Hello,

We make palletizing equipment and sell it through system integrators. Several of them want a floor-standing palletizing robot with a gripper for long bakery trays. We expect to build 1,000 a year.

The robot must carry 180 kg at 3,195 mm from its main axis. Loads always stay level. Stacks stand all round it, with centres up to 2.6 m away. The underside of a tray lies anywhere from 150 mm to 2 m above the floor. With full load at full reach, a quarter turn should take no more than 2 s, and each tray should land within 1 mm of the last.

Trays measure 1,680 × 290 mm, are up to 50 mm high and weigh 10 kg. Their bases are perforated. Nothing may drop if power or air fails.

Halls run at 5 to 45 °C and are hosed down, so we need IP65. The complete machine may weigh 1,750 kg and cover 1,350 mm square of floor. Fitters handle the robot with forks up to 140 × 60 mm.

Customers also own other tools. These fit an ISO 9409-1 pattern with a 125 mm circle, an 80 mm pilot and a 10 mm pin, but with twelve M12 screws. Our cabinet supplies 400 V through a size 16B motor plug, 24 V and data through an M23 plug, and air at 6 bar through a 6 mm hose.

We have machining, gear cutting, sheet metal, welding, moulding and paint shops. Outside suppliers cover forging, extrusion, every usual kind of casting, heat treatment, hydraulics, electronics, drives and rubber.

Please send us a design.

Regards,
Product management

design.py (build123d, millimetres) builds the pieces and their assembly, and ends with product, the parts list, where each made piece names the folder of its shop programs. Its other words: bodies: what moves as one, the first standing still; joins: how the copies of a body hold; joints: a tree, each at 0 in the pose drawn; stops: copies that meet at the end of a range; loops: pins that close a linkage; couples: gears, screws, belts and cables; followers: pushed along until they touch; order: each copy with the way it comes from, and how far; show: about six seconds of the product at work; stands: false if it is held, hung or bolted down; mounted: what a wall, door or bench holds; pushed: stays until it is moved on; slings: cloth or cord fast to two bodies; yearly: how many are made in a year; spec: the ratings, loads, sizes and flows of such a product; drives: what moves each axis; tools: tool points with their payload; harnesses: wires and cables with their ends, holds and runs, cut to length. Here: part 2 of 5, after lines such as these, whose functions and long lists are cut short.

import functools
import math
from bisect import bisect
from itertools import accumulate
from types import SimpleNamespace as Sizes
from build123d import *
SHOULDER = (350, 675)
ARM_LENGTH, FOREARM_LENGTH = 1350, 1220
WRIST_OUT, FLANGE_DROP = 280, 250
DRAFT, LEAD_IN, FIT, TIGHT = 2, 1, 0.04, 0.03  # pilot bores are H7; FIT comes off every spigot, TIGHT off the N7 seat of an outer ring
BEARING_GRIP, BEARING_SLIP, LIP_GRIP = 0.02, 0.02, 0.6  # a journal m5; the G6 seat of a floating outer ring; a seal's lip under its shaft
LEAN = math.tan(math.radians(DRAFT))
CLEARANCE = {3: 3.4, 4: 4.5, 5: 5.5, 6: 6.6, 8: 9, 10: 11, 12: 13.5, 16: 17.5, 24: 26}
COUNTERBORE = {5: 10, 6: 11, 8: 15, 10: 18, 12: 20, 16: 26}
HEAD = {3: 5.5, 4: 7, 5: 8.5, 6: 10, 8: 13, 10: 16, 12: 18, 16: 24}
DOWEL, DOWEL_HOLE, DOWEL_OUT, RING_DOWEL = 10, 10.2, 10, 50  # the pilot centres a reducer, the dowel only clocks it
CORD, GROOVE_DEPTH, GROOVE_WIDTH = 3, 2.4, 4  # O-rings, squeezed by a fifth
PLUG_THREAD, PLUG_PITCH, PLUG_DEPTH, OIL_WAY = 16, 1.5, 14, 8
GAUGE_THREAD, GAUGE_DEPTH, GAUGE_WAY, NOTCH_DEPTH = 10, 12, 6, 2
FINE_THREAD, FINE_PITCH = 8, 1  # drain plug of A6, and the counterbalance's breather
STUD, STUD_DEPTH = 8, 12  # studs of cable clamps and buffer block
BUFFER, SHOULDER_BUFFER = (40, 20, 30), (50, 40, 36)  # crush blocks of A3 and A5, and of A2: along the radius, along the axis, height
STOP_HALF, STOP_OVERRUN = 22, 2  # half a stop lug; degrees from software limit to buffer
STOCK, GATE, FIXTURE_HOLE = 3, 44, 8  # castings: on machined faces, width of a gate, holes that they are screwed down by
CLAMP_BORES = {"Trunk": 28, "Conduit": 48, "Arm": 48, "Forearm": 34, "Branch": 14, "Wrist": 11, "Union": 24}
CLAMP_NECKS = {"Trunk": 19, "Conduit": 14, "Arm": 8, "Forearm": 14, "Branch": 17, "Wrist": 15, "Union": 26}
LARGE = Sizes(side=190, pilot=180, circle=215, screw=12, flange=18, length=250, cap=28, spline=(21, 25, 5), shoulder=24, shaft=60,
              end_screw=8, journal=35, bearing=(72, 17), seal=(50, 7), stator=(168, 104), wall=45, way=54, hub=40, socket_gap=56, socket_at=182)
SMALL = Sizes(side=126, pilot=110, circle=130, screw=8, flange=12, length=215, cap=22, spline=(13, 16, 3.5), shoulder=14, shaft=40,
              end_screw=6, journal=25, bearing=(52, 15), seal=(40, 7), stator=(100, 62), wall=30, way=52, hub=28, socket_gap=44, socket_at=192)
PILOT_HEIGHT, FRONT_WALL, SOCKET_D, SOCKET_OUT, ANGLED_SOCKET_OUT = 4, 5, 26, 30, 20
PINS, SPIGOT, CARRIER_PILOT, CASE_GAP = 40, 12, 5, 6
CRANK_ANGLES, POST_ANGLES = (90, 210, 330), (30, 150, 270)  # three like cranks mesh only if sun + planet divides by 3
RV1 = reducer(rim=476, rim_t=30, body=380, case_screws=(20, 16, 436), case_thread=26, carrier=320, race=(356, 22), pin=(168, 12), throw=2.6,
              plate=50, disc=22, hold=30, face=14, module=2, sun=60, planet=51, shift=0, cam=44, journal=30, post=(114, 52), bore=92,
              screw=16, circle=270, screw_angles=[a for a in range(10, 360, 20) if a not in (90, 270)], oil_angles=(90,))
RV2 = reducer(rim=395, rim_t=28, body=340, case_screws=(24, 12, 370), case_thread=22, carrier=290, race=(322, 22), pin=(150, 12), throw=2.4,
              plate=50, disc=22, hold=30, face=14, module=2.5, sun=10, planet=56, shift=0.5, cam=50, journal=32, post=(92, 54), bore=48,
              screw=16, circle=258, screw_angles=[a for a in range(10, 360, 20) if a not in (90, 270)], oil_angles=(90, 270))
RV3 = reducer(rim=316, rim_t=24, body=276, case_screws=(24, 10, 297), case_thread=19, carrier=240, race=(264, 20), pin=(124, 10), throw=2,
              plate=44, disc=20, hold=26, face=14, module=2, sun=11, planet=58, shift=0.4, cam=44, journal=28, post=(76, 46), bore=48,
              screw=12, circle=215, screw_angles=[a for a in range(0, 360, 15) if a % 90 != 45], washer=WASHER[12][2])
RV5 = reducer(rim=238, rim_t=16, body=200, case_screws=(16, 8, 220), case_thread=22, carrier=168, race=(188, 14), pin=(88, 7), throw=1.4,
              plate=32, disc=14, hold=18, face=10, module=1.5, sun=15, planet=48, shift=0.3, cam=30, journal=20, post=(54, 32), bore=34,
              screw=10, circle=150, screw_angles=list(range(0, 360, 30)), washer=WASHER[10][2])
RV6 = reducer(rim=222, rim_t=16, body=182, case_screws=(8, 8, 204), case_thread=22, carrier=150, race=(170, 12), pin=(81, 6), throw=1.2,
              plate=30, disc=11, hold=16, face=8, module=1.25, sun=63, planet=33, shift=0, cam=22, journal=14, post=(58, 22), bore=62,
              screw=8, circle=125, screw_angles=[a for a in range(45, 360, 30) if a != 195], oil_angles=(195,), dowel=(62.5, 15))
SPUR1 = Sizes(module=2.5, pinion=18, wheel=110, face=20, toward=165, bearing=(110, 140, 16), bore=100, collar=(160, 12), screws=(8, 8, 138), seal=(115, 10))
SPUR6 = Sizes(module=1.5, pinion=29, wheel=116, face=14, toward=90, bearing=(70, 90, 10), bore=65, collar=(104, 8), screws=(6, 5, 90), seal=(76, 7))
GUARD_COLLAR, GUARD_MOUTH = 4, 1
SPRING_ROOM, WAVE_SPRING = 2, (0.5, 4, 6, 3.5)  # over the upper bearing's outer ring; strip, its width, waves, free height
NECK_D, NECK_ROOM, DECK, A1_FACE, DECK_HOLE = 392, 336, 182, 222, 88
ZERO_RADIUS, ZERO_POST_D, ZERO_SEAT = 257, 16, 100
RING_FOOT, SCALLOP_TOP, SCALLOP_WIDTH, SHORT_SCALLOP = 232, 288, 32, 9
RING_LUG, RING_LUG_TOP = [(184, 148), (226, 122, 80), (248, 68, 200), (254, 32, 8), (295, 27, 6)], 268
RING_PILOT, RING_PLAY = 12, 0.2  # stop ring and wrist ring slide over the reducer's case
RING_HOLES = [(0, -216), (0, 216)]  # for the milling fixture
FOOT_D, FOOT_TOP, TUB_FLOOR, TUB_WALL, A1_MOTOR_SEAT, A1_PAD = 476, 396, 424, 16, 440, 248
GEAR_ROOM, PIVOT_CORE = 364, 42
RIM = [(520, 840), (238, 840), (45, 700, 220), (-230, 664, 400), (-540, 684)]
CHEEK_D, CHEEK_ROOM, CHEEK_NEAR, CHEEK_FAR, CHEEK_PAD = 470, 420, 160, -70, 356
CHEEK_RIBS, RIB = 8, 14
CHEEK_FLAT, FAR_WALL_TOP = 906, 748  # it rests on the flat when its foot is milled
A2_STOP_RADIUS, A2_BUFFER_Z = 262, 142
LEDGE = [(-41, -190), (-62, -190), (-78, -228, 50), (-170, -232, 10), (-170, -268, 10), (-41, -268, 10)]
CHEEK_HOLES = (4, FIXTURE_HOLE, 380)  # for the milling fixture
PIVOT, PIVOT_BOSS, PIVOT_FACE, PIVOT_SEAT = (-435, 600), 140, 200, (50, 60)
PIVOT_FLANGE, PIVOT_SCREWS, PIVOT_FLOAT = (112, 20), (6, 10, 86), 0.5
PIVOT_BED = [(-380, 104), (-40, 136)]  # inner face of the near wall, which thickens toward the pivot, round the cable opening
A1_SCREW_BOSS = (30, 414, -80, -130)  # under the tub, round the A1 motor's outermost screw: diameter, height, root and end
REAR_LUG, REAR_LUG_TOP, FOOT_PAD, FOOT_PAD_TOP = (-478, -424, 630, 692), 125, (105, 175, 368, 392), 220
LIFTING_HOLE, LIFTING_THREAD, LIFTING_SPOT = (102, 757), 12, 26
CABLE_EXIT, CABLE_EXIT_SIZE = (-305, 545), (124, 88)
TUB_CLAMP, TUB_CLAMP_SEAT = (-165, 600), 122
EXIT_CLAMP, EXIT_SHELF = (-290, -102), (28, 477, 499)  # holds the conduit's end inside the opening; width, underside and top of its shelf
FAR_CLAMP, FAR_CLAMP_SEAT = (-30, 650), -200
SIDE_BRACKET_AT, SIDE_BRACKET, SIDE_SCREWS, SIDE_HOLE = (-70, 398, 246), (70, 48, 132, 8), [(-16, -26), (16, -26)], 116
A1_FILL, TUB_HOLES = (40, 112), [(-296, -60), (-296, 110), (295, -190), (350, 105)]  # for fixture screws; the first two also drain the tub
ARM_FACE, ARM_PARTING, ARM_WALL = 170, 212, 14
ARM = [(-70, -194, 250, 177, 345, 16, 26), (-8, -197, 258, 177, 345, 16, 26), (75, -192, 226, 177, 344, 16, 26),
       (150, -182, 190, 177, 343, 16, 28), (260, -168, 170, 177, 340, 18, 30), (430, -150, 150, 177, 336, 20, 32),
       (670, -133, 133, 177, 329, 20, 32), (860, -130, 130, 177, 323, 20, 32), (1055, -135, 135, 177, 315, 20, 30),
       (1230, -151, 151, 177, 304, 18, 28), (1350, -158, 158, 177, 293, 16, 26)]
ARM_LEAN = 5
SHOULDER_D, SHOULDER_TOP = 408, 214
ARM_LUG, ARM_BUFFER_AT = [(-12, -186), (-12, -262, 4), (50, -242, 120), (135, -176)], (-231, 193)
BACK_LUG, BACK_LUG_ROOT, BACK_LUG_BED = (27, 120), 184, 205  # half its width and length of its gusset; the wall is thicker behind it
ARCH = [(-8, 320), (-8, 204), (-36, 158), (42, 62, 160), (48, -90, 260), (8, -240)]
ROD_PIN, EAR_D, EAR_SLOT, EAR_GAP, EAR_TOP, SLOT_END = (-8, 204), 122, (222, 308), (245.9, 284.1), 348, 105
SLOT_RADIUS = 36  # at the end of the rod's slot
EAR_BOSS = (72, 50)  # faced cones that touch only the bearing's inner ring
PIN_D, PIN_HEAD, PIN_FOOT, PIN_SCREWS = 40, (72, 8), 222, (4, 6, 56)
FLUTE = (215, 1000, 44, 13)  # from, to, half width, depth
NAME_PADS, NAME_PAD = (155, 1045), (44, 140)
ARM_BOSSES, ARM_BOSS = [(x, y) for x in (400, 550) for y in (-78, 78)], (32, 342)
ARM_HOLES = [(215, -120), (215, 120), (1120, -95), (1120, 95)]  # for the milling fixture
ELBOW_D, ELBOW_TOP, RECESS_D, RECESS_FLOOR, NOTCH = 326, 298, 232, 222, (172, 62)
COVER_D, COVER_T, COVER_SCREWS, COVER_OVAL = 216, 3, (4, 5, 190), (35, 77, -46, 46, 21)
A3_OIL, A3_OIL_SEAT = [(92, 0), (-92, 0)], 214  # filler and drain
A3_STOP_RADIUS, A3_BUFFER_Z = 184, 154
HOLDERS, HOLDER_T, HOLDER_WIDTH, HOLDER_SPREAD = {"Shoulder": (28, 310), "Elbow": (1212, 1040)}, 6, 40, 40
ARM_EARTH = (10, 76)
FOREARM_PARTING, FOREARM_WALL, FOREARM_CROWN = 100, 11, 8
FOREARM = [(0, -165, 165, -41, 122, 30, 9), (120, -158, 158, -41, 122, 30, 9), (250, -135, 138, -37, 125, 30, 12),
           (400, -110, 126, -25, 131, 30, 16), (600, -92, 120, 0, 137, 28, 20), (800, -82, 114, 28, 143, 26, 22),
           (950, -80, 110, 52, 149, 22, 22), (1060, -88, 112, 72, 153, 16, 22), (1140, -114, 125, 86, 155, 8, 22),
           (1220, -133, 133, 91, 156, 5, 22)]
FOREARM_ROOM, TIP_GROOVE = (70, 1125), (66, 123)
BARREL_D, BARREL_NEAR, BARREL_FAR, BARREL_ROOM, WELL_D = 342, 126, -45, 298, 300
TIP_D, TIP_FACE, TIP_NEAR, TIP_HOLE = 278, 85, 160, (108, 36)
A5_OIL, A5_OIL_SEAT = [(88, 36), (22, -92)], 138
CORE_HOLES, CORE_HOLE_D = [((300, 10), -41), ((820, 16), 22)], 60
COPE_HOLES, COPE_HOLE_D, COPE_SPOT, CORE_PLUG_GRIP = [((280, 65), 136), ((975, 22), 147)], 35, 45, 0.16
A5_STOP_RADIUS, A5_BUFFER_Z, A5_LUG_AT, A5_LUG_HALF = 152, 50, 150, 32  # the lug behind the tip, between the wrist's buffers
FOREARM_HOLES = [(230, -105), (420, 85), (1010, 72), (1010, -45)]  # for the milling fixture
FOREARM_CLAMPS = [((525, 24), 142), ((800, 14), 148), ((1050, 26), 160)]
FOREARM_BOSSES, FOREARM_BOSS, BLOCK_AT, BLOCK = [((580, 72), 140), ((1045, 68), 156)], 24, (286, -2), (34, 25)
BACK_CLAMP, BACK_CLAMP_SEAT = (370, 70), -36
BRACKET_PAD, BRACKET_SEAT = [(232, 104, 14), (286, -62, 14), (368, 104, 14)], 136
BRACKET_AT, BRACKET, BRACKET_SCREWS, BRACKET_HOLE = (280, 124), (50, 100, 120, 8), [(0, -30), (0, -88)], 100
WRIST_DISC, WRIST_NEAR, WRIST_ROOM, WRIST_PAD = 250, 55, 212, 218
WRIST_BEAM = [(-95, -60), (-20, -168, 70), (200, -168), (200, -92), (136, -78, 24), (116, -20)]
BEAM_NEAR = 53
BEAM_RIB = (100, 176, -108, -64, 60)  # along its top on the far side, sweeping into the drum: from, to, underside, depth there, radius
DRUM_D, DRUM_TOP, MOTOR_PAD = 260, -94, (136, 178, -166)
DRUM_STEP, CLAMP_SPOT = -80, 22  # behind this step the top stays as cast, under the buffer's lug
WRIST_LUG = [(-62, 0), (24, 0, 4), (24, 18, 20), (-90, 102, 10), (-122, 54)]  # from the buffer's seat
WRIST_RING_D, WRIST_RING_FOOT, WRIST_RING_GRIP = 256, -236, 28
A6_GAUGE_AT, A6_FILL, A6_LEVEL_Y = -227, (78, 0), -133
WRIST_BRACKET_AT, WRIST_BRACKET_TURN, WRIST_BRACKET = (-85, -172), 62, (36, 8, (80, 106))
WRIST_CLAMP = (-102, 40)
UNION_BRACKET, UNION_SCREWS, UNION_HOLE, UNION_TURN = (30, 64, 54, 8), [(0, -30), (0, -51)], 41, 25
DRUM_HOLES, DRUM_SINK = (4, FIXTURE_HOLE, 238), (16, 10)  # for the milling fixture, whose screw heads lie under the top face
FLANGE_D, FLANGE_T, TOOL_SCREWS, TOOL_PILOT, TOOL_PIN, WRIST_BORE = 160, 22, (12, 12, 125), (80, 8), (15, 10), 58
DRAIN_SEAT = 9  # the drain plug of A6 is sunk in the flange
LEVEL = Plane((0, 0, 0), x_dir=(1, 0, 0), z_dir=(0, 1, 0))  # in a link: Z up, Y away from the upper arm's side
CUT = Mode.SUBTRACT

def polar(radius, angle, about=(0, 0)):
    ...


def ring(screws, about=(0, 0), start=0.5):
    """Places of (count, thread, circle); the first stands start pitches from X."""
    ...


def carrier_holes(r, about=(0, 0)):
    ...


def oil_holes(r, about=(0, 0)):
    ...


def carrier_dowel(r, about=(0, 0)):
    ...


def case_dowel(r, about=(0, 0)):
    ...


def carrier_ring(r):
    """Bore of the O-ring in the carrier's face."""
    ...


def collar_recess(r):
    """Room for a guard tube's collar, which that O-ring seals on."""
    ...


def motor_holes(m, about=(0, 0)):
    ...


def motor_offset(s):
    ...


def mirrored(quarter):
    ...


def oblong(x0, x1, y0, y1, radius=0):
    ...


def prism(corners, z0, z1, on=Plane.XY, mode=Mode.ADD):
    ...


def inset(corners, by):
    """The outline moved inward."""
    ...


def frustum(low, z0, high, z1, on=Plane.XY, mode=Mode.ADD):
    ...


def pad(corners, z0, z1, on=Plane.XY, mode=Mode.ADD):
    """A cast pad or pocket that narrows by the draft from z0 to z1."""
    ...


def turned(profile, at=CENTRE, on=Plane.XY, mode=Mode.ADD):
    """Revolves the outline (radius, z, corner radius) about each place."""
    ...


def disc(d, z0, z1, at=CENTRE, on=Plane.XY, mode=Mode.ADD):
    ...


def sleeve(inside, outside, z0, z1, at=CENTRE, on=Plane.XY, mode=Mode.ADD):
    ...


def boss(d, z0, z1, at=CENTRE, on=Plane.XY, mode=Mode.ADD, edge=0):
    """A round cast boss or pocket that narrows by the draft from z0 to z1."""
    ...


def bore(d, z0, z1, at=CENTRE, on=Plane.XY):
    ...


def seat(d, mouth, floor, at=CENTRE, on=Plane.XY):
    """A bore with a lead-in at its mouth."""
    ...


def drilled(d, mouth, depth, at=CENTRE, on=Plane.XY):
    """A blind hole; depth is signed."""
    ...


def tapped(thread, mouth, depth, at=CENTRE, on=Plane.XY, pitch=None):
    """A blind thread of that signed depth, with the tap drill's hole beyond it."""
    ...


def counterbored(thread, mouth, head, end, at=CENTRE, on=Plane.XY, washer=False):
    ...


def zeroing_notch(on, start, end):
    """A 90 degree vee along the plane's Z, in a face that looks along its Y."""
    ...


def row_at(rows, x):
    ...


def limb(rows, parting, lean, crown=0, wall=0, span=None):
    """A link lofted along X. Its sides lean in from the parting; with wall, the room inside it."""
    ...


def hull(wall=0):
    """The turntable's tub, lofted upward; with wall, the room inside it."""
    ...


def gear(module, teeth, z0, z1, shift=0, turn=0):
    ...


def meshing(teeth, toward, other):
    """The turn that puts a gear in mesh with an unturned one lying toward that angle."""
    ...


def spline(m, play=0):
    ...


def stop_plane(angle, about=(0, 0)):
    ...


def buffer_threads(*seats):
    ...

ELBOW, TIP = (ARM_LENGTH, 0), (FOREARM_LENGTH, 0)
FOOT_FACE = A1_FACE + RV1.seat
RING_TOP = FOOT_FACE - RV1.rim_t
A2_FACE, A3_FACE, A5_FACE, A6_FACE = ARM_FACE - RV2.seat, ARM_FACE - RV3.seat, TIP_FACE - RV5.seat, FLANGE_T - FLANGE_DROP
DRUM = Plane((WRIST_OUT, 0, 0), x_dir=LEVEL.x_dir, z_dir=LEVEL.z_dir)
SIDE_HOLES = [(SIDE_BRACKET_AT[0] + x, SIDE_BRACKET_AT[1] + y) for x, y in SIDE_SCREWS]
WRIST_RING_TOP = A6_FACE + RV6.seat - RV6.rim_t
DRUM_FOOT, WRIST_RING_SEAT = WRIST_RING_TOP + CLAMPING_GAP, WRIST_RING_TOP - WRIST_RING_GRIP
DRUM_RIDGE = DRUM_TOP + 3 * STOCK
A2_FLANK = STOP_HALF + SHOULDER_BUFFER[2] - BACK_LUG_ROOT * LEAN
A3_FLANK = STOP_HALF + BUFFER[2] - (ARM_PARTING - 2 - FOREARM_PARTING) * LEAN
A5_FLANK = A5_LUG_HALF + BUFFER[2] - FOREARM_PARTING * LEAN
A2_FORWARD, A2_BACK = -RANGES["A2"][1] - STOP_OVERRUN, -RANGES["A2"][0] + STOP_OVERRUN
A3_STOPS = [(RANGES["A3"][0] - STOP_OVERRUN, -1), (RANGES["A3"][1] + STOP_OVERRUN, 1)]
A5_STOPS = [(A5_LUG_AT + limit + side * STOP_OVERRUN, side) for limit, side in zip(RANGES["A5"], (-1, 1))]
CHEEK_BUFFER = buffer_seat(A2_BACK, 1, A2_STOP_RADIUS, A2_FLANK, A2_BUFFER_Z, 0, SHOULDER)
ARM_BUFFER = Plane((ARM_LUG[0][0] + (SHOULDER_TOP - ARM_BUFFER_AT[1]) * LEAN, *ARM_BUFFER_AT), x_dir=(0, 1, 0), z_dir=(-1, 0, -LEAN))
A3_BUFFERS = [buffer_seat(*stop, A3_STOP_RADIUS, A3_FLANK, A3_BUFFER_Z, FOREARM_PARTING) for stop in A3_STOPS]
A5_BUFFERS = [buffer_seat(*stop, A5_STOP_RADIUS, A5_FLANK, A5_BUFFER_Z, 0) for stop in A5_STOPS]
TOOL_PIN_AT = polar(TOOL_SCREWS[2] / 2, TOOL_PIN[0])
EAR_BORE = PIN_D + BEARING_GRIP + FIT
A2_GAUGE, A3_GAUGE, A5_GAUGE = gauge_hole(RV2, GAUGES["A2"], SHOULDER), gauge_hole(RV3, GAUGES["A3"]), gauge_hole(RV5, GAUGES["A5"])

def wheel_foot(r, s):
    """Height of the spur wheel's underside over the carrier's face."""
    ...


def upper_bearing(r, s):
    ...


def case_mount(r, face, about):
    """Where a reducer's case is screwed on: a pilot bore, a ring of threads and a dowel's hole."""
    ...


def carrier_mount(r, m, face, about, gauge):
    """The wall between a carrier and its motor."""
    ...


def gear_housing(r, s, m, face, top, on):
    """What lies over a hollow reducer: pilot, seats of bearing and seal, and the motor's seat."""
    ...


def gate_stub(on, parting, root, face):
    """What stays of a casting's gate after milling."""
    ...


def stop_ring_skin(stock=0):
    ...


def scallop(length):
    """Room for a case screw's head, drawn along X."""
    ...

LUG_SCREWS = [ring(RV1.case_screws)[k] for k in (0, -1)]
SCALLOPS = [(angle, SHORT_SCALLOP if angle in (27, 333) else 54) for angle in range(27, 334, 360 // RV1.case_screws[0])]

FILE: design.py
def make_stop_ring():
    with BuildPart() as stop_ring:
        add(stop_ring_skin())
        bore(RV1.body + RING_PLAY, RING_FOOT, RING_TOP)
        for angle, length in SCALLOPS:
            prism(scallop(length), RING_FOOT, SCALLOP_TOP, stop_plane(angle), CUT)
        bore(COUNTERBORE[RV1.case_screws[1]], RING_FOOT, SCALLOP_TOP, LUG_SCREWS)
        bore(CLEARANCE[RV1.case_screws[1]], SCALLOP_TOP, RING_TOP, ring(RV1.case_screws))
        drilled(DOWEL_HOLE, RING_TOP, -DOWEL_OUT - 1, case_dowel(RV1))
        bore(FIXTURE_HOLE, RING_FOOT, RING_TOP, RING_HOLES)
        tapped(GAUGE_THREAD, RING_LUG_TOP, -GAUGE_DEPTH, [(ZERO_RADIUS, 0)])
        bore(GAUGE_WAY, RING_FOOT, RING_LUG_TOP, [(ZERO_RADIUS, 0)])
    return stop_ring.part


# ================================================================ turntable
CHEEK = [(0, CHEEK_FAR), (CHEEK_D / 2 + CHEEK_FAR * LEAN, CHEEK_FAR, 12), (CHEEK_D / 2, -1), (CHEEK_D / 2 - CHEEK_NEAR * LEAN, CHEEK_NEAR, 10), (0, CHEEK_NEAR)]


def under_rim(rise=0):
    """All that lies below the tub's rim, which falls away to both sides of the parting."""
    side = [(x, y + rise, *r) for x, y, *r in RIM] + [(RIM[-1][0], FOOT_TOP - 18), (RIM[0][0], FOOT_TOP - 18)]
    with BuildPart() as below:
        pad(side, 1, 260)
        pad(side, 1, -260)
    return below.part


def cable_exit():
    (x, y), (wide, high) = CABLE_EXIT, CABLE_EXIT_SIZE
    return oblong(x - wide / 2, x + wide / 2, y - high / 2, y + high / 2, high / 2 - 2)


@functools.cache
def motor_hollow(stock=0):
    """The ribbed hollow round the A2 motor."""
    back = A2_FACE - LARGE.wall
    with BuildPart() as hollow:
        boss(CHEEK_ROOM + 14, -260, back + 7, [SHOULDER], edge=8)
        pad(oblong(SHOULDER[0] - 250, SHOULDER[0] - 150, FAR_WALL_TOP, FAR_WALL_TOP + 60), -260, 2 * CHEEK_FAR)
        boss(CHEEK_PAD + 2, back + 16, back - stock, [SHOULDER], mode=CUT)
        for k in range(CHEEK_RIBS):
            pad(oblong(CHEEK_PAD / 2 - 10, CHEEK_D / 2, -RIB / 2, RIB / 2), back + 16, back + 2, stop_plane((k + 0.5) * 360 / CHEEK_RIBS, SHOULDER), CUT)
    return hollow.part


def shoulder_lug():
    flank = [(CHEEK_D / 2 - 25, 0), (A2_STOP_RADIUS + 33, 0, 8), (A2_STOP_RADIUS + 20, 44, 20), (CHEEK_D / 2 - 80, 112)]
    with BuildPart() as lug:
        for top in (CHEEK_NEAR + 4, -12):
            pad([(x, A2_FLANK + y, *r) for x, y, *r in flank], 0, top, stop_plane(A2_BACK, SHOULDER))
    return lug.part


@functools.cache
def turntable_skin(stock=0):
    with BuildPart() as skin:
        add(hull())
        add(under_rim(), mode=Mode.INTERSECT)
        turned([(0, FOOT_FACE), (FOOT_D / 2, FOOT_FACE), (FOOT_D / 2, FOOT_TOP, 6), (FOOT_D / 2 - 40, FOOT_TOP + 16), (0, FOOT_TOP + 16)], on=LEVEL)
        turned(CHEEK, [SHOULDER])
        turned([(0, -40), (PIVOT_BOSS / 2 - 6, -40, 25), (PIVOT_BOSS / 2, -1), (PIVOT_BOSS / 2 - (PIVOT_FACE + stock) * LEAN, PIVOT_FACE + stock), (0, PIVOT_FACE + stock)], [PIVOT])
        add(shoulder_lug())
        pad(LEDGE, 0, SHOULDER_TOP, stop_plane(A2_FORWARD, SHOULDER))
        for end in (REAR_LUG_TOP, -20):
            pad(oblong(*REAR_LUG, 12), 0, end)
        pad(oblong(*FOOT_PAD, 8), 140, FOOT_PAD_TOP)
        d, height, root, end = A1_SCREW_BOSS
        boss(d, root, end, [(min(motor_holes(LARGE, motor_offset(SPUR1)))[0], height)], edge=6)
        x, y, z = SIDE_BRACKET_AT
        pad(oblong(x - 36, x + 36, y - 41, y - 9, 8), 200, z + stock)
        boss(CHEEK_ROOM, CHEEK_NEAR + 60, A2_FACE - 2, [SHOULDER], mode=CUT, edge=8)
        boss(CHEEK_PAD, A2_FACE - 4, A2_FACE + CARRIER_PILOT + stock, [SHOULDER])
        add(motor_hollow(stock), mode=CUT)
    return skin.part


@functools.cache
def turntable_room(stock=0):
    with BuildPart() as room:
        add(hull(TUB_WALL))
        turned(CHEEK, [SHOULDER], mode=CUT)
        add(shoulder_lug(), mode=CUT)
        disc(PIVOT_BOSS - 24, 100, PIVOT_FACE, [PIVOT], mode=CUT)
        bed = [(RIM[-1][0], PIVOT_BED[0][1]), *PIVOT_BED, (PIVOT_BED[1][0], PIVOT_FACE), (RIM[-1][0], PIVOT_FACE)]
        prism([(x, -z) for x, z in bed], EXIT_SHELF[2] - 4, CHEEK_FLAT, LEVEL, CUT)
        for d, at in ((A1_PAD, motor_offset(SPUR1)), (44, A1_FILL)):
            disc(d, TUB_FLOOR - 5, A1_MOTOR_SEAT + stock, [at], LEVEL, CUT)
        disc(SPUR1.bearing[1] + 30, TUB_FLOOR - 5, A1_MOTOR_SEAT - 2, on=LEVEL, mode=CUT)
        disc(32, TUB_CLAMP_SEAT, 160, [TUB_CLAMP], mode=CUT)
        disc(32, FAR_CLAMP_SEAT, -240, [FAR_CLAMP], mode=CUT)
        (x, y), (wide, under, top) = EXIT_CLAMP, EXIT_SHELF
        prism(oblong(x - wide / 2, x + wide / 2, y - 70, y + wide / 2, 12), under, top, LEVEL, CUT)
    return room.part


def make_turntable():
    with BuildPart() as turntable:
        add(turntable_skin())
        add(turntable_room(), mode=CUT)
        prism(cable_exit(), 60, 200, mode=CUT)
        prism(oblong(0, 2 * SHOULDER[0], CHEEK_FLAT, CHEEK_FLAT + 10), CHEEK_FAR, CHEEK_NEAR, mode=CUT)
        bore(GEAR_ROOM, FOOT_FACE, A1_FACE + upper_bearing(RV1, SPUR1), on=LEVEL)
        gear_housing(RV1, SPUR1, LARGE, A1_FACE, A1_MOTOR_SEAT, LEVEL)
        tapped(PLUG_THREAD, A1_MOTOR_SEAT, -PLUG_DEPTH, [A1_FILL], LEVEL, PLUG_PITCH)
        bore(OIL_WAY, FOOT_FACE, A1_MOTOR_SEAT, [A1_FILL], LEVEL)
        carrier_mount(RV2, LARGE, A2_FACE, SHOULDER, A2_GAUGE)
        tapped(PLUG_THREAD, A2_FACE - LARGE.wall, PLUG_DEPTH, oil_holes(RV2, SHOULDER), pitch=PLUG_PITCH)
        bore(OIL_WAY, A2_FACE - LARGE.wall, A2_FACE, oil_holes(RV2, SHOULDER))
        bore(PIVOT_CORE, 60, PIVOT_FACE, [PIVOT])
        seat(PIVOT_SEAT[0], PIVOT_FACE, PIVOT_FACE - PIVOT_SEAT[1] - 1, [PIVOT])
        tapped(PIVOT_SCREWS[1], PIVOT_FACE, -19, ring(PIVOT_SCREWS, PIVOT))
        bore(LIFTING_SPOT, CHEEK_NEAR + 4, CHEEK_NEAR + 1, [LIFTING_HOLE])
        tapped(LIFTING_THREAD, CHEEK_NEAR + 1, -18, [LIFTING_HOLE])
        tapped(8, SIDE_BRACKET_AT[2], -14, SIDE_HOLES)
        bore(STUD, TUB_CLAMP_SEAT, 170, [TUB_CLAMP])
        bore(STUD, FAR_CLAMP_SEAT, -240, [FAR_CLAMP])
        tapped(STUD, EXIT_SHELF[2], -STUD_DEPTH, [EXIT_CLAMP], LEVEL)
        bore(FIXTURE_HOLE, A2_FACE - LARGE.wall, A2_FACE, ring(CHEEK_HOLES, SHOULDER, 0))
        bore(FIXTURE_HOLE, FOOT_FACE, SHOULDER[1], TUB_HOLES, LEVEL)
        buffer_threads(CHEEK_BUFFER)
    return turntable.part


# ================================================================ upper arm
ARM_GATE = ARM_LENGTH + A3_STOP_RADIUS + 26


def flute(sink=0):
    """The long scoop in the arm's outer face; sunk by the wall, what stands under it inside."""
    start, end, half, depth = FLUTE
    radius = (half ** 2 + depth ** 2) / (2 * depth)
    a, b = (Vector(x, 0, row_at(ARM, x)[4] + radius - depth - sink) for x in (start, end))
    length = (b - a).length
    with BuildPart() as scoop:
        with BuildSketch(Plane(a, x_dir=b - a, z_dir=(0, -1, 0))):
            with BuildLine():
                Spline((-30, radius - depth - 8), (0.12 * length, radius - 4), (length / 2, radius), (0.88 * length, radius - 4), (length + 30, radius - depth - 8))
                Polyline((length + 30, radius - depth - 8), (length + 30, 0), (-30, 0), (-30, radius - depth - 8))
            make_face()
        revolve(axis=Axis(a, b - a))
    return scoop.part


@functools.cache
def elbow_recess():
    """The round opening at the elbow, with the notch that the conduit leaves by."""
    reach, half = NOTCH
    with BuildPart() as recess:
        boss(RECESS_D + 2, RECESS_FLOOR - 8, EAR_TOP, [ELBOW])
        pad([(ARM_LENGTH - reach, -half, 30), (ARM_LENGTH - 60, -half - 32), (ARM_LENGTH - 60, half + 32), (ARM_LENGTH - reach, half, 30)], RECESS_FLOOR - 8, EAR_TOP)
    return recess.part


@functools.cache
def upper_arm_skin(stock=0):
    face = ARM_FACE - stock
    with BuildPart() as skin:
        add(limb(ARM, ARM_PARTING, ARM_LEAN))
        pad([*ARCH, (-200, ARCH[-1][1]), (-200, ARCH[0][1])], EAR_TOP + 2, ARM_FACE, mode=CUT)
        add(flute(), mode=CUT)
        for x in NAME_PADS:
            low, high = (Vector(u, 0, row_at(ARM, u)[4]) for u in (x - 20, x + 20))
            on = Plane((low + high) / 2, x_dir=high - low, z_dir=(high - low).cross(Vector(0, 1, 0)))
            pad(oblong(-NAME_PAD[0] / 2, NAME_PAD[0] / 2, -NAME_PAD[1] / 2, NAME_PAD[1] / 2, 6), -3, 3, on)
        boss(ARM_BOSS[0], ARM_BOSS[1] - 14, ARM_BOSS[1], ARM_BOSSES, edge=3)
        boss(SHOULDER_D, SHOULDER_TOP, face)
        pad(ARM_LUG, SHOULDER_TOP, ARM_FACE + 2)
        lean = (ELBOW_TOP - ARM_PARTING) * math.tan(math.radians(ARM_LEAN))
        turned([(0, face), (ELBOW_D / 2 - 1.5, face), (ELBOW_D / 2, ARM_PARTING + 1), (ELBOW_D / 2 - lean, ELBOW_TOP, 26), (0, ELBOW_TOP)], [ELBOW])
        turned([(0, ARM_FACE + 4), (EAR_D / 2, ARM_FACE + 4, 24), (EAR_D / 2 + 3, ARM_PARTING + 1), (EAR_D / 2 - 2, EAR_TOP, 14), (0, EAR_TOP)], [ROD_PIN])
        inner, outer, end = A2_STOP_RADIUS - BACK_LUG[0], A2_STOP_RADIUS + BACK_LUG[0], A2_BUFFER_Z - SHOULDER_BUFFER[1] / 2 - 1
        frustum(oblong(inner, outer, -BACK_LUG[1], STOP_HALF, 4), BACK_LUG_ROOT, inset(oblong(inner, outer, -STOP_HALF, STOP_HALF, 4), (BACK_LUG_ROOT - end) * LEAN), end)
        lug = oblong(ARM_LENGTH + A3_STOP_RADIUS - 22, ARM_GATE - 3, -STOP_HALF, STOP_HALF, 4)
        pad(lug, ARM_PARTING - 2, A3_BUFFER_Z - BUFFER[1] / 2 - 2)
        root = [(ARM_LENGTH + 130, -70), (ARM_GATE - 1, -STOP_HALF - 3, 10), (ARM_GATE - 1, STOP_HALF + 3, 10), (ARM_LENGTH + 130, 70)]
        for end in (ARM_FACE + 6, ARM_PARTING + 8):
            pad(root, ARM_PARTING, end)
        gate_stub(Plane.YZ, ARM_PARTING, ARM_GATE - 16, ARM_GATE)
        for r, at in ((RV2, (0, 0)), (RV3, ELBOW)):
            boss(r.body - 8, ARM_FACE - 4, ARM_FACE + SPIGOT + 12, [at], mode=CUT, edge=5)
    return skin.part


@functools.cache
def upper_arm_room(stock=0):
    with BuildPart() as room:
        add(limb(ARM, ARM_PARTING, ARM_LEAN, wall=ARM_WALL, span=(-60, ARM_LENGTH - 70)))
        add(flute(ARM_WALL), mode=CUT)
        disc(SHOULDER_D - 6, ARM_FACE, SHOULDER_TOP, mode=CUT)
        bed = oblong(SHOULDER_D / 4, A2_STOP_RADIUS + BACK_LUG[0], -BACK_LUG[1] - 46, 2 * STOP_HALF, 20)
        frustum(inset(bed, -50), BACK_LUG_ROOT, bed, BACK_LUG_BED, mode=CUT)
        disc(ELBOW_D + 4, ARM_FACE, RECESS_FLOOR - 8, [ELBOW], mode=CUT)
        disc(EAR_D + 10, ARM_FACE, EAR_TOP, [ROD_PIN], mode=CUT)
        slot = [(-90, EAR_SLOT[0]), *((SLOT_END, z, SLOT_RADIUS) for z in EAR_SLOT), (-90, EAR_SLOT[1])]
        prism(slot, -80, 85, Plane.XZ.offset(-ROD_PIN[1]))
        for root, face in zip(EAR_SLOT, EAR_GAP):
            turned([(0, root), (EAR_BOSS[0] / 2, root), (EAR_BOSS[1] / 2, face), (0, face)], [ROD_PIN], mode=CUT)
            disc(EAR_BOSS[1], root, face + math.copysign(stock, face - root), [ROD_PIN], mode=CUT)
        add(elbow_recess())
        disc(COVER_D, RECESS_FLOOR - 9, RECESS_FLOOR + stock, [ELBOW], mode=CUT)
    return room.part


def holder_screws(kind):
    return [(HOLDERS[kind][0], side * HOLDER_SPREAD) for side in (-1, 1)]


ARM_THREADS = [*holder_screws("Shoulder"), *holder_screws("Elbow"), ARM_EARTH]


def make_upper_arm():
    with BuildPart() as arm:
        add(upper_arm_skin())
        add(upper_arm_room(), mode=CUT)
        case_mount(RV2, ARM_FACE, (0, 0))
        case_mount(RV3, ARM_FACE, ELBOW)
        bore(PIN_HEAD[0] + 2, EAR_TOP, EAR_TOP - PIN_HEAD[1], [ROD_PIN])
        seat(EAR_BORE, EAR_TOP - PIN_HEAD[1], PIN_FOOT, [ROD_PIN])
        tapped(PIN_SCREWS[1], EAR_TOP - PIN_HEAD[1], -12, ring(PIN_SCREWS, ROD_PIN))
        tapped(COVER_SCREWS[1], RECESS_FLOOR, -10, ring(COVER_SCREWS, ELBOW))
        oil = [(ARM_LENGTH + x, y) for x, y in A3_OIL]
        bore(COUNTERBORE[PLUG_THREAD], RECESS_FLOOR, A3_OIL_SEAT, oil)
        bore(PLUG_THREAD, A3_OIL_SEAT, ARM_FACE, oil)
        tapped(8, SHOULDER_TOP, -12, ARM_THREADS)
        buffer_threads(ARM_BUFFER)
        bore(FIXTURE_HOLE, ARM_FACE, EAR_TOP, ARM_HOLES)
    return arm.part


# ================================================================ forearm
FOREARM_GATE = BARREL_D / 2 + 1


@functools.cache
def forearm_skin(stock=0):
    back = A3_FACE - LARGE.wall
    with BuildPart() as skin:
        add(limb(FOREARM, FOREARM_PARTING, ARM_LEAN, FOREARM_CROWN))
        turned([(0, BARREL_FAR), (BARREL_D / 2 - (FOREARM_PARTING - BARREL_FAR) * LEAN, BARREL_FAR, 10), (BARREL_D / 2, FOREARM_PARTING + 1), (BARREL_D / 2 - 1, BARREL_NEAR, 8), (0, BARREL_NEAR)])
        turned([(0, TIP_FACE + 4), (TIP_D / 2 - 1, TIP_FACE + 4, 5), (TIP_D / 2, FOREARM_PARTING + 1), (TIP_D / 2 - 5, TIP_NEAR, 20), (0, TIP_NEAR)], [TIP])
        boss(RV5.rim + 6, TIP_FACE + 8, TIP_FACE - STOCK, [TIP])
        boss(RV5.rim + 24, 40, TIP_FACE - STOCK, [TIP], mode=CUT)
        pad(oblong(A5_STOP_RADIUS - 22, A5_STOP_RADIUS + 24, -A5_LUG_HALF, A5_LUG_HALF, 4), FOREARM_PARTING, A5_BUFFER_Z - BUFFER[1] / 2 - 1, stop_plane(A5_LUG_AT, TIP))
        for angle, side in A3_STOPS:
            on = stop_plane(angle)
            pad([(A3_STOP_RADIUS + x, side * (A3_FLANK + y), 4) for x, y in ((-27, 0), (24, 0), (24, 30), (-72, 92))], FOREARM_PARTING, ARM_FACE - 4, on)
            root = [(x, side * (A3_FLANK + y), r) for x, y, r in ((120, -8, 0), (A3_STOP_RADIUS + 26, -4, 8), (A3_STOP_RADIUS + 26, 33, 8), (85, 114, 30), (50, 100, 0))]
            pad(root, FOREARM_PARTING, BARREL_NEAR - 12, on)
            pad(root, FOREARM_PARTING, A3_FACE, on)
        pad(BRACKET_PAD, FOREARM_PARTING + 10, BRACKET_SEAT)
        for at, top in FOREARM_CLAMPS:
            boss(32, top - 14, top + stock, [at])
        for at, top in FOREARM_BOSSES:
            boss(FOREARM_BOSS, top - 14, top, [at], edge=2)
        boss(32, BACK_CLAMP_SEAT + 14, BACK_CLAMP_SEAT - stock, [BACK_CLAMP])
        for at, top in CORE_HOLES:
            boss(CORE_HOLE_D + 22, top + 22, top - stock, [at])
        gate_stub(Plane.XZ, FOREARM_PARTING, FOREARM_GATE - 10, FOREARM_GATE)
        boss(BARREL_ROOM + 4, BARREL_NEAR + 2, A3_FACE + CARRIER_PILOT + STOCK, mode=CUT, edge=4)
        boss(RV3.carrier - 2 * STOCK, A3_FACE + 10, A3_FACE + STOCK - 1, mode=CUT)
        boss(WELL_D + 6, BARREL_FAR - 2, back - STOCK, mode=CUT, edge=4)
        inner, outer = TIP_GROOVE[0], RV5.body / 2 - 5
        turned([(inner - 2, TIP_FACE), (outer, TIP_FACE), (outer - 2, TIP_GROOVE[1], 8), (inner, TIP_GROOVE[1], 8)], [TIP], mode=CUT)
        boss(RV5.body - 8, TIP_FACE - 4, TIP_FACE + SPIGOT + 12, [TIP], mode=CUT, edge=5)
        boss(TIP_HOLE[0], TIP_NEAR + 1, TIP_NEAR - TIP_HOLE[1], [TIP], mode=CUT, edge=8)
    return skin.part


@functools.cache
def forearm_room():
    with BuildPart() as room:
        add(limb(FOREARM, FOREARM_PARTING, ARM_LEAN, FOREARM_CROWN, FOREARM_WALL, FOREARM_ROOM))
        for at, top in [*FOREARM_CLAMPS, *((place, BRACKET_SEAT - 4) for place in [*bracket_holes(), BLOCK_AT])]:
            disc(26, top - 24, top, [at], mode=CUT)
        for d, at in ((BARREL_D - 4, (0, 0)), (TIP_D - 16, TIP)):
            disc(d, BARREL_FAR, TIP_NEAR, [at], mode=CUT)
        disc(26, BACK_CLAMP_SEAT, BACK_CLAMP_SEAT + 26, [BACK_CLAMP], mode=CUT)
        for at, top in COPE_HOLES:
            disc(COPE_SPOT + 10, top - 14, top, [at], mode=CUT)
    return room.part


def bracket_holes():
    return [(BRACKET_AT[0] + x, BRACKET_AT[1] + y) for x, y in BRACKET_SCREWS]


def make_forearm():
    with BuildPart() as forearm:
        add(forearm_skin())
        add(forearm_room(), mode=CUT)
        bore(WELL_D - 8, BARREL_FAR, A3_FACE - LARGE.wall)
        bore(RV3.body + 10, BARREL_NEAR, A3_FACE + CARRIER_PILOT)
        bore(RV5.rim + 14, TIP_FACE - STOCK, TIP_FACE, [TIP])
        carrier_mount(RV3, LARGE, A3_FACE, (0, 0), A3_GAUGE)
        case_mount(RV5, TIP_FACE, TIP)
        oil = [(FOREARM_LENGTH + x, y) for x, y in A5_OIL]
        bore(32, TIP_NEAR, A5_OIL_SEAT, oil)
        tapped(PLUG_THREAD, A5_OIL_SEAT, -PLUG_DEPTH, oil, pitch=PLUG_PITCH)
        drilled(OIL_WAY, A5_OIL_SEAT, TIP_FACE + SPIGOT - A5_OIL_SEAT, oil)
        for at, top in FOREARM_CLAMPS:
            tapped(STUD, top, -STUD_DEPTH, [at])
        tapped(STUD, BACK_CLAMP_SEAT, STUD_DEPTH, [BACK_CLAMP])
        tapped(8, BRACKET_SEAT, -16, [*bracket_holes(), BLOCK_AT])
        for at, top in CORE_HOLES:
            seat(CORE_HOLE_D, top, top + 34, [at])
        for at, top in COPE_HOLES:
            bore(COPE_SPOT, TIP_NEAR, top, [at])
            seat(COPE_HOLE_D, top, top - 34, [at])
        bore(FIXTURE_HOLE, BARREL_FAR, TIP_NEAR, FOREARM_HOLES)
        buffer_threads(*A3_BUFFERS)
    return forearm.part


# ================================================================ wrist
def wrist_bracket_holes():
    return [polar(reach, WRIST_BRACKET_TURN, WRIST_BRACKET_AT) for reach in WRIST_BRACKET[2]]


UNION_SEAT = Rot(0, 0, UNION_TURN) * Pos(0, -CLAMP_NECKS["Union"] - CLAMP_BORES["Union"] / 2, DRUM_TOP)


def union_bracket_holes():
    return [tuple((UNION_SEAT * Pos(*place)).position)[:2] for place in UNION_SCREWS]


def beam_rib(far):
    """It rises out of the beam's far side."""
    start, end, under, depth, radius = BEAM_RIB
    with BuildPart() as rib:
        pad([(start - radius / 2, under), (WRIST_BEAM[3][0], under), *WRIST_BEAM[3:]], 0, depth)
        prism([(0, -far), (start, -far, radius), (end, 1 - depth), (0, 1 - depth)], DRUM_FOOT, 0, LEVEL, CUT)
    return rib.part

@functools.cache
def wrist_skin(stock=0):
    back, top = A5_FACE - SMALL.wall, DRUM_TOP + 12
    wide, reach, foot = MOTOR_PAD
    with BuildPart() as skin:
        disc(DRUM_D, DRUM_FOOT - 12, top, on=DRUM)
        prism([(-wide / 2 - 6, 0), (wide / 2 + 6, 0), (wide / 2, reach, 18), (-wide / 2, reach, 18)], foot, top, DRUM)
        prism([(foot - 1, -DRUM_D / 2 - 1), (foot + 14, -reach - 1), (foot - 1, -reach - 1)], 0, 2 * WRIST_OUT, Plane.YZ, CUT)
        prism([(DRUM_FOOT - stock, -200), (DRUM_TOP + STOCK, -200), (DRUM_RIDGE, 0), (DRUM_TOP + STOCK, 200), (DRUM_FOOT - stock, 200)], 0, 2 * WRIST_OUT, Plane.YZ, Mode.INTERSECT)
        turned([(0, back + 4), (WRIST_DISC / 2 - 1, back + 4, 10), (WRIST_DISC / 2, 1), (WRIST_DISC / 2 - 2, WRIST_NEAR, 6), (0, WRIST_NEAR)])
        pad(WRIST_BEAM, 0, BEAM_NEAR)
        pad(WRIST_BEAM, 0, back + 6)
        add(beam_rib(back + 6))
        for angle, side in A5_STOPS:
            for end in (A5_BUFFER_Z + BUFFER[1] / 2 + 1, -10):
                pad([(A5_STOP_RADIUS + x, side * (A5_FLANK + y), *r) for x, y, *r in WRIST_LUG], 0, end, stop_plane(angle))
        boss(WRIST_PAD, back + 6, back - stock)
        boss(RV5.rim + 14, TIP_FACE, WRIST_NEAR - 0.5, mode=CUT)
        boss(WRIST_ROOM + 10, WRIST_NEAR + 1, A5_FACE + CARRIER_PILOT + STOCK, mode=CUT, edge=4)
    return skin.part


def make_wrist_housing():
    with BuildPart() as housing:
        add(wrist_skin())
        bore(RV5.body + 10, WRIST_NEAR, A5_FACE + CARRIER_PILOT)
        carrier_mount(RV5, SMALL, A5_FACE, (0, 0), A5_GAUGE)
        bore(RV6.rim + 1, DRUM_FOOT, A6_FACE + RV6.seat, on=DRUM)
        bore(RV6.body - 1, DRUM_FOOT, A6_FACE + upper_bearing(RV6, SPUR6), on=DRUM)
        gear_housing(RV6, SPUR6, SMALL, A6_FACE, DRUM_TOP, DRUM)
        bore(PLUG_THREAD, DRUM_TOP, A6_LEVEL_Y, [A6_FILL], DRUM)
        bore(COUNTERBORE[PLUG_THREAD], DRUM_D / 2, DRUM_D / 2 - 6, [(WRIST_OUT, A6_LEVEL_Y)])
        tapped(PLUG_THREAD, DRUM_D / 2 - 6, -PLUG_DEPTH, [(WRIST_OUT, A6_LEVEL_Y)], pitch=PLUG_PITCH)
        bore(OIL_WAY, DRUM_D / 2, RV6.body / 2 - 5, [(WRIST_OUT, A6_LEVEL_Y)])
        prism(oblong(DRUM_STEP, DRUM_D, -DRUM_D, DRUM_D), DRUM_TOP, DRUM_RIDGE + 1, DRUM, CUT)
        bore(CLAMP_SPOT, DRUM_TOP, DRUM_RIDGE, [WRIST_CLAMP], DRUM)
        tapped(STUD, DRUM_TOP, -14, [*wrist_bracket_holes(), *union_bracket_holes(), WRIST_CLAMP], DRUM)
        buffer_threads(*A5_BUFFERS)
        wide, narrow, floor = DRUM_SINK[0] / 2, FIXTURE_HOLE / 2, DRUM_TOP - DRUM_SINK[1]
        turned([(0, DRUM_RIDGE), (wide, DRUM_RIDGE), (wide, floor), (narrow, floor - 0.6 * (wide - narrow)), (narrow, DRUM_FOOT), (0, DRUM_FOOT)], ring(DRUM_HOLES), DRUM, CUT)
    return housing.part


def make_wrist_ring():
    with BuildPart() as wrist_ring:
        inside, outside = (RV6.body + RING_PLAY) / 2, WRIST_RING_D / 2
        turned([(inside, WRIST_RING_FOOT), (outside - 2, WRIST_RING_FOOT), (outside, WRIST_RING_FOOT + 2), (outside, WRIST_RING_TOP),
                (inside + LEAD_IN, WRIST_RING_TOP), (inside, WRIST_RING_TOP - LEAD_IN)])
        counterbored(RV6.case_screws[1], WRIST_RING_FOOT, WRIST_RING_SEAT, WRIST_RING_TOP, ring(RV6.case_screws), washer=True)
        drilled(DOWEL_HOLE, WRIST_RING_TOP, -RING_DOWEL / 2, case_dowel(RV6))
        bore(GAUGE_THREAD, outside + 1, inside - 5, [(0, A6_GAUGE_AT)], Plane.YZ)
    return wrist_ring.part


def make_tool_flange():
    with BuildPart() as flange:
        top = FLANGE_T + CARRIER_PILOT
        turned([(WRIST_BORE / 2, 0), (FLANGE_D / 2 - LEAD_IN, 0), (FLANGE_D / 2, LEAD_IN), (FLANGE_D / 2, top), (WRIST_BORE / 2, top)])
        seat(TOOL_PILOT[0], 0, TOOL_PILOT[1])
        seat(RV6.carrier, top, FLANGE_T)
        bore(collar_recess(RV6), FLANGE_T, FLANGE_T - GUARD_COLLAR)
        bore(TOOL_SCREWS[1], 0, FLANGE_T, ring(TOOL_SCREWS, start=0))
        counterbored(RV6.screw, 0, RV6.screw + 1, FLANGE_T, carrier_holes(RV6))
        bore(TOOL_PIN[1], 0, FLANGE_T, [TOOL_PIN_AT])
        drilled(DOWEL_HOLE, FLANGE_T, -DOWEL_OUT - 1, carrier_dowel(RV6))  # the same hole, opened from above for the carrier's dowel
        bore(COUNTERBORE[FINE_THREAD], 0, DRAIN_SEAT, oil_holes(RV6))
        bore(FINE_THREAD, DRAIN_SEAT, FLANGE_T, oil_holes(RV6))
        zeroing_notch(stop_plane(-90, (FLANGE_D / 2, 0)), 0, top)
    return flange.part


def make_elbow_cover():
    with BuildPart() as cover:
        disc(COVER_D, 0, COVER_T)
        bore(CLEARANCE[COVER_SCREWS[1]], 0, COVER_T, ring(COVER_SCREWS))
        prism(oblong(*COVER_OVAL), 0, COVER_T, mode=CUT)
    return cover.part


# ================================================================ spur stages and guard tubes
def make_pinion(s, m):
    with BuildPart() as pinion:
        gear(s.module, s.pinion, m.shoulder, m.shaft + 2)
        prism(spline(m), m.shoulder, m.shaft + 2, mode=CUT)
        bore(m.spline[0] + BEARING_GRIP, m.shoulder, m.shaft + 2)
    return pinion.part


def wheel_holes(s):
    """For the milling fixture and the puller."""
    return [(side * 0.4 * s.module * s.wheel, 0) for side in (-1, 1)]


def make_wheel(s):
    with BuildPart() as wheel:
        gear(s.module, s.wheel, 0, s.face)
        disc(s.bearing[0] + 8, s.face, s.face + 3)
        seat(s.bearing[0] + FIT, 0, s.face + 3)
        counterbored(s.screws[1], s.face, s.face - s.screws[1] - 1, 0, ring(s.screws))
        bore(FIXTURE_HOLE, 0, s.face, wheel_holes(s))
    return wheel.part


def guard_tube_profile(r, inside, length):
    """From the collar's face round the outside to the top, and down the bore, whose edges are broken for the cables."""
    outside, collar, mouth = r.bore / 2 - 0.06, collar_recess(r) / 2 - 0.5, inside / 2 + GUARD_MOUTH
    return [(mouth, -GUARD_COLLAR), (collar, -GUARD_COLLAR), (collar, -0.1), (outside, -0.1), (outside, length - 1), (outside - 0.5, length),
            (mouth, length), (inside / 2, length - 3 * GUARD_MOUTH), (inside / 2, 3 * GUARD_MOUTH - GUARD_COLLAR)]


GUARD1, GUARD6 = (RV1, 84, A1_MOTOR_SEAT - A1_FACE + 2), (RV6, WRIST_BORE, DRUM_TOP - A6_FACE + 3)


def make_guard_tube(r, inside, length):
    with BuildPart() as tube:
        turned(guard_tube_profile(r, inside, length))
    return tube.part


# ================================================================ bought reducers
def raceway(r, play=0):
    """The cone that a main bearing runs on: its wide and its narrow radius."""
    return r.carrier / 2 - FIT / 2 + play, r.carrier / 2 - 0.4 * r.race[1] + play


def crank_places(r):
    return [polar(r.cranks, a) for a in CRANK_ANGLES]


def post_places(r):
    return [polar(r.post[0], a) for a in POST_ANGLES]


def make_reducer_case(r, notch=None):
    with BuildPart() as case:
        wall, race, pins, groove = r.body / 2 - FIT / 2, r.race[0] / 2, r.pin[0], r.seat + 4
        turned([(race, CASE_GAP), (wall, CASE_GAP), (wall, r.seat - r.rim_t), (r.rim / 2, r.seat - r.rim_t), (r.rim / 2, r.seat), (wall, r.seat),
                (wall, groove), (r.body / 2 - GROOVE_DEPTH, groove), (r.body / 2 - GROOVE_DEPTH, groove + GROOVE_WIDTH), (wall, groove + GROOVE_WIDTH),
                (wall, r.top - LEAD_IN), (wall - LEAD_IN, r.top), (race, r.top), (race, r.back), (pins, r.back), (pins, r.plate), (race, r.plate)])
        with Locations((0, 0, r.plate)), PolarLocations(pins, PINS):
            Cylinder(r.pin[1] / 2, r.back - r.plate, align=(Align.CENTER, Align.CENTER, Align.MIN))
        bore(CLEARANCE[r.case_screws[1]], r.seat - r.rim_t, r.seat, ring(r.case_screws))
        bore(DOWEL, r.seat - r.rim_t, r.seat, case_dowel(r))
        if notch is not None:
            zeroing_notch(Plane((0, 0, CASE_GAP), x_dir=(*polar(1, notch - 90), 0), z_dir=(*polar(1, notch), 0)), race - 1, wall + 1)
    return case.part


def make_carrier(r):
    wide, narrow = raceway(r)
    with BuildPart() as carrier:
        turned([(r.bore / 2, 4), (r.bore / 2 + 4.2, 4), (r.bore / 2 + 4.2, 0), (wide - LEAD_IN, 0), (wide, LEAD_IN), (wide, r.plate - r.race[1]), (narrow, r.plate), (r.bore / 2, r.plate)])
        disc(r.post[1], r.plate, r.back, post_places(r))
        bore(r.journal, r.plate, 0.6 * r.plate, crank_places(r))
        bore(r.screw, 0, r.thread, carrier_holes(r))
        bore(DOWEL, 0, DOWEL_OUT, carrier_dowel(r))
        sleeve(carrier_ring(r) - 1, carrier_ring(r) + 7, 0, GROOVE_DEPTH, mode=CUT)
        if r.oil_angles:
            bore(OIL_WAY, 0, r.plate, oil_holes(r))
            bore(OIL_WAY + 2 + 2 * CORD, 0, GROOVE_DEPTH, oil_holes(r))
    return carrier.part


def make_end_carrier(r, s=None):
    wide, narrow = raceway(r)
    with BuildPart() as carrier:
        top = r.back + r.hold
        turned([(r.bore / 2 + 1, r.back), (narrow, r.back), (wide, r.back + r.race[1]), (wide, top), (r.bore / 2 + 1, top)])
        bore(r.journal, r.back, top, crank_places(r))
        if s:
            bore(s.bearing[1], top, top - s.bearing[2])
            bore(s.bearing[1] - 8, top, top - s.bearing[2] - 1)
    return carrier.part


def make_main_bearing(r):
    wide, narrow = raceway(r, 0.03)
    with BuildPart() as bearing:
        turned([(wide, -r.race[1]), (r.race[0] / 2, -r.race[1]), (r.race[0] / 2, 0), (narrow, 0)])
    return bearing.part


def make_lip_seal(shaft, outside, width):
    with BuildPart() as seal:
        lip, rim = shaft / 2, outside / 2
        turned([(lip + 1, 0), (rim, 0), (rim, width), (rim - 2, width), (rim - 2, 2), (lip + 2.5, 2), (lip + 2, width - 1), (lip, width - 1), (lip, width - 2)])
    return seal.part


def make_tube_seal(r, s):
    """Its back is at z = 0, with a dust lip; the open side and the oil lip look toward the gear room."""
    shaft = r.bore - LIP_GRIP
    with BuildPart() as seal:
        add(make_lip_seal(shaft, *s.seal))
        turned([(shaft / 2, 0), (shaft / 2 + 2, 0), (shaft / 2 + 2, 1.5), (shaft / 2, 0.5)])
    return seal.part


def make_reducer_seal(r):
    return make_lip_seal(r.carrier, r.race[0], 10)


def make_cycloid_disc(r):
    radius, pin = r.pin
    lobes = []
    for lobe in range(PINS - 1):
        points = []
        for step in (0, 0.04, 0.1, 0.2, 0.35, 0.5, 0.65, 0.8, 0.9, 0.96, 1):
            t = (lobe + step) * 360 / (PINS - 1)
            path = Vector(*polar(radius, t)) - Vector(*polar(r.throw, PINS * t))
            normal = (Vector(*polar(radius, t)) - Vector(*polar(r.throw * PINS, PINS * t))).normalized()
            points.append(path - normal * (pin / 2 + 0.1))
        lobes.append(Edge.make_spline(points))
    with BuildPart() as cycloid:
        extrude(Face(Wire(lobes)), r.disc, dir=(0, 0, 1))
        bore(r.cam, 0, r.disc, crank_places(r))
        bore(r.post[1] + 2 * r.throw + 2, 0, r.disc, post_places(r))
        bore(r.bore + 2 * r.throw + 4, 0, r.disc)
    return cycloid.part


def make_crank(r):
    with BuildPart() as crank:
        disc(r.journal - 0.08, 0.6 * r.plate + 0.1, r.gears)
        for side, z0, z1 in ((1, r.plate + 0.1, r.discs[1] - 1.5), (-1, r.discs[1] + 0.5, r.back - 0.1)):
            disc(r.cam - 0.08, z0, z1, [(side * r.throw, 0)])
        gear(r.module, r.planet, r.gears, r.gears + r.face, -r.shift)
    return crank.part


def set_screw_height(m):
    return (m.shoulder + m.shaft) / 2 - m.wall


def make_input_gear(r, m):
    with BuildPart() as shaft:
        foot, end = m.shoulder - m.wall, m.shaft - m.wall + 1
        disc(m.hub, foot, end + 10)
        disc(r.module * (r.sun + 3) + 1, end + 10, r.gears - 2)
        gear(r.module, r.sun, r.gears - 2, r.gears + r.face + 1, r.shift, meshing(r.sun, CRANK_ANGLES[0], r.planet))
        prism(spline(m), foot, end, mode=CUT)
        bore(6, 0, m.hub, [(0, set_screw_height(m))], Plane.YZ)
    return shaft.part


def make_centre_gear(r, s):
    with BuildPart() as centre:
        foot, top = r.gears - 1 - s.bearing[2], upper_bearing(r, s) + s.bearing[2] - 1
        disc(s.bearing[0], foot, top)
        gear(r.module, r.sun, r.gears - 1, r.top + 1, r.shift, meshing(r.sun, CRANK_ANGLES[0], r.planet))
        disc(s.collar[0], r.top + 1, wheel_foot(r, s))
        bore(s.bore, foot, top)
        bore(s.screws[1], r.top + 1, wheel_foot(r, s), ring(s.screws))
    return centre.part


def make_bearing_ring(sizes, outer):
    inside, outside, width = sizes
    play = 0.03 if outer else 0
    land, raceway = ((inside + share * (outside - inside)) / 2 + play for share in (0.4, 0.7))
    back, first, last = (outside if outer else inside) / 2, width / 4 - play, 3 * width / 4 + play
    with BuildPart() as race:
        turned([(back, 0), (land, 0), (land, first), (raceway, first), (raceway, last), (land, last), (land, width), (back, width)])
    return race.part


def make_wave_spring(s):
    strip, width, waves, _ = WAVE_SPRING
    outside, swing = s.bearing[1] / 2 - 0.1, (SPRING_ROOM - strip) / 2 + 0.1
    crest = lambda radius, k: [(*polar(radius, (k + t / 8) * 180 / waves), (SPRING_ROOM - strip) / 2 + swing * math.cos(math.pi * (k + t / 8))) for t in range(9)]
    with BuildPart() as spring:
        for k in range(2 * waves):
            add(Solid.extrude(Face.make_surface_from_curves(*(Edge.make_spline(crest(radius, k)) for radius in (outside - width, outside))), (0, 0, strip)))
    return spring.part


# ================================================================ bought servo motors
def motor_stations(m):
    """Along the motor: behind the front bearing, behind the stator, before the rear bearing."""
    return -FRONT_WALL - m.bearing[1], -0.66 * m.length, m.bearing[1] + 4 - m.length


def motor_sockets(m):
    """Mouths of the power and the signal socket, and the way that their plugs come out."""
    if m is LARGE:
        return [((m.side / 2 + SOCKET_OUT, side * m.socket_gap / 2, -m.socket_at), (1, 0, 0)) for side in (1, -1)]
    return [((m.side / 2 + ANGLED_SOCKET_OUT, side * m.socket_gap / 2, SOCKET_OUT - m.socket_at), (0, 0, 1)) for side in (1, -1)]


def make_motor_housing(m):
    half, notch = m.side / 2 - 2, motor_holes(m)[0][0] - HEAD[m.screw] / 2 - 4
    front, _, rear = motor_stations(m)
    with BuildPart() as housing:
        prism(oblong(-m.side / 2, m.side / 2, -m.side / 2, m.side / 2, 0.16 * m.side), -m.flange, 0)
        frame = mirrored([(half, notch - 8, 4), (notch, notch, m.screw), (notch - 8, half, 4)])
        prism(frame, -m.flange, -m.length)
        prism(mirrored([(half + 2, notch - 12, 3), (notch - 12, notch - 12, 3), (notch - 12, half + 2, 3)]), -0.66 * m.length, 6 - m.length)
        boss(0.62 * m.side, -m.length, -m.length - m.cap, edge=6)
        disc(m.pilot - FIT, 0, PILOT_HEIGHT)
        for (x, y, z), way in motor_sockets(m):
            if way[0]:
                disc(SOCKET_D, half, x, [(y, z)], Plane.YZ)
            else:
                prism(oblong(half - 1, x + 14, y - 14, y + 14, 4), -m.socket_at - 14, 12 - m.socket_at)
                disc(SOCKET_D, -m.socket_at, z, [(x, y)])
        sleeve(m.pilot - FIT, m.pilot + 2 * GROOVE_WIDTH, -GROOVE_DEPTH, 0, mode=CUT)
        bore(m.stator[0], front, rear)
        bore(m.bearing[0], -FRONT_WALL, rear - m.bearing[1])
        bore(m.bearing[0] - 8, -FRONT_WALL, 4 - m.length - m.cap)
        bore(m.journal + 4, PILOT_HEIGHT, -FRONT_WALL)
        bore(m.seal[0], PILOT_HEIGHT, PILOT_HEIGHT - m.seal[1])
        bore(CLEARANCE[m.screw], 0, -m.flange, motor_holes(m))
    return housing.part
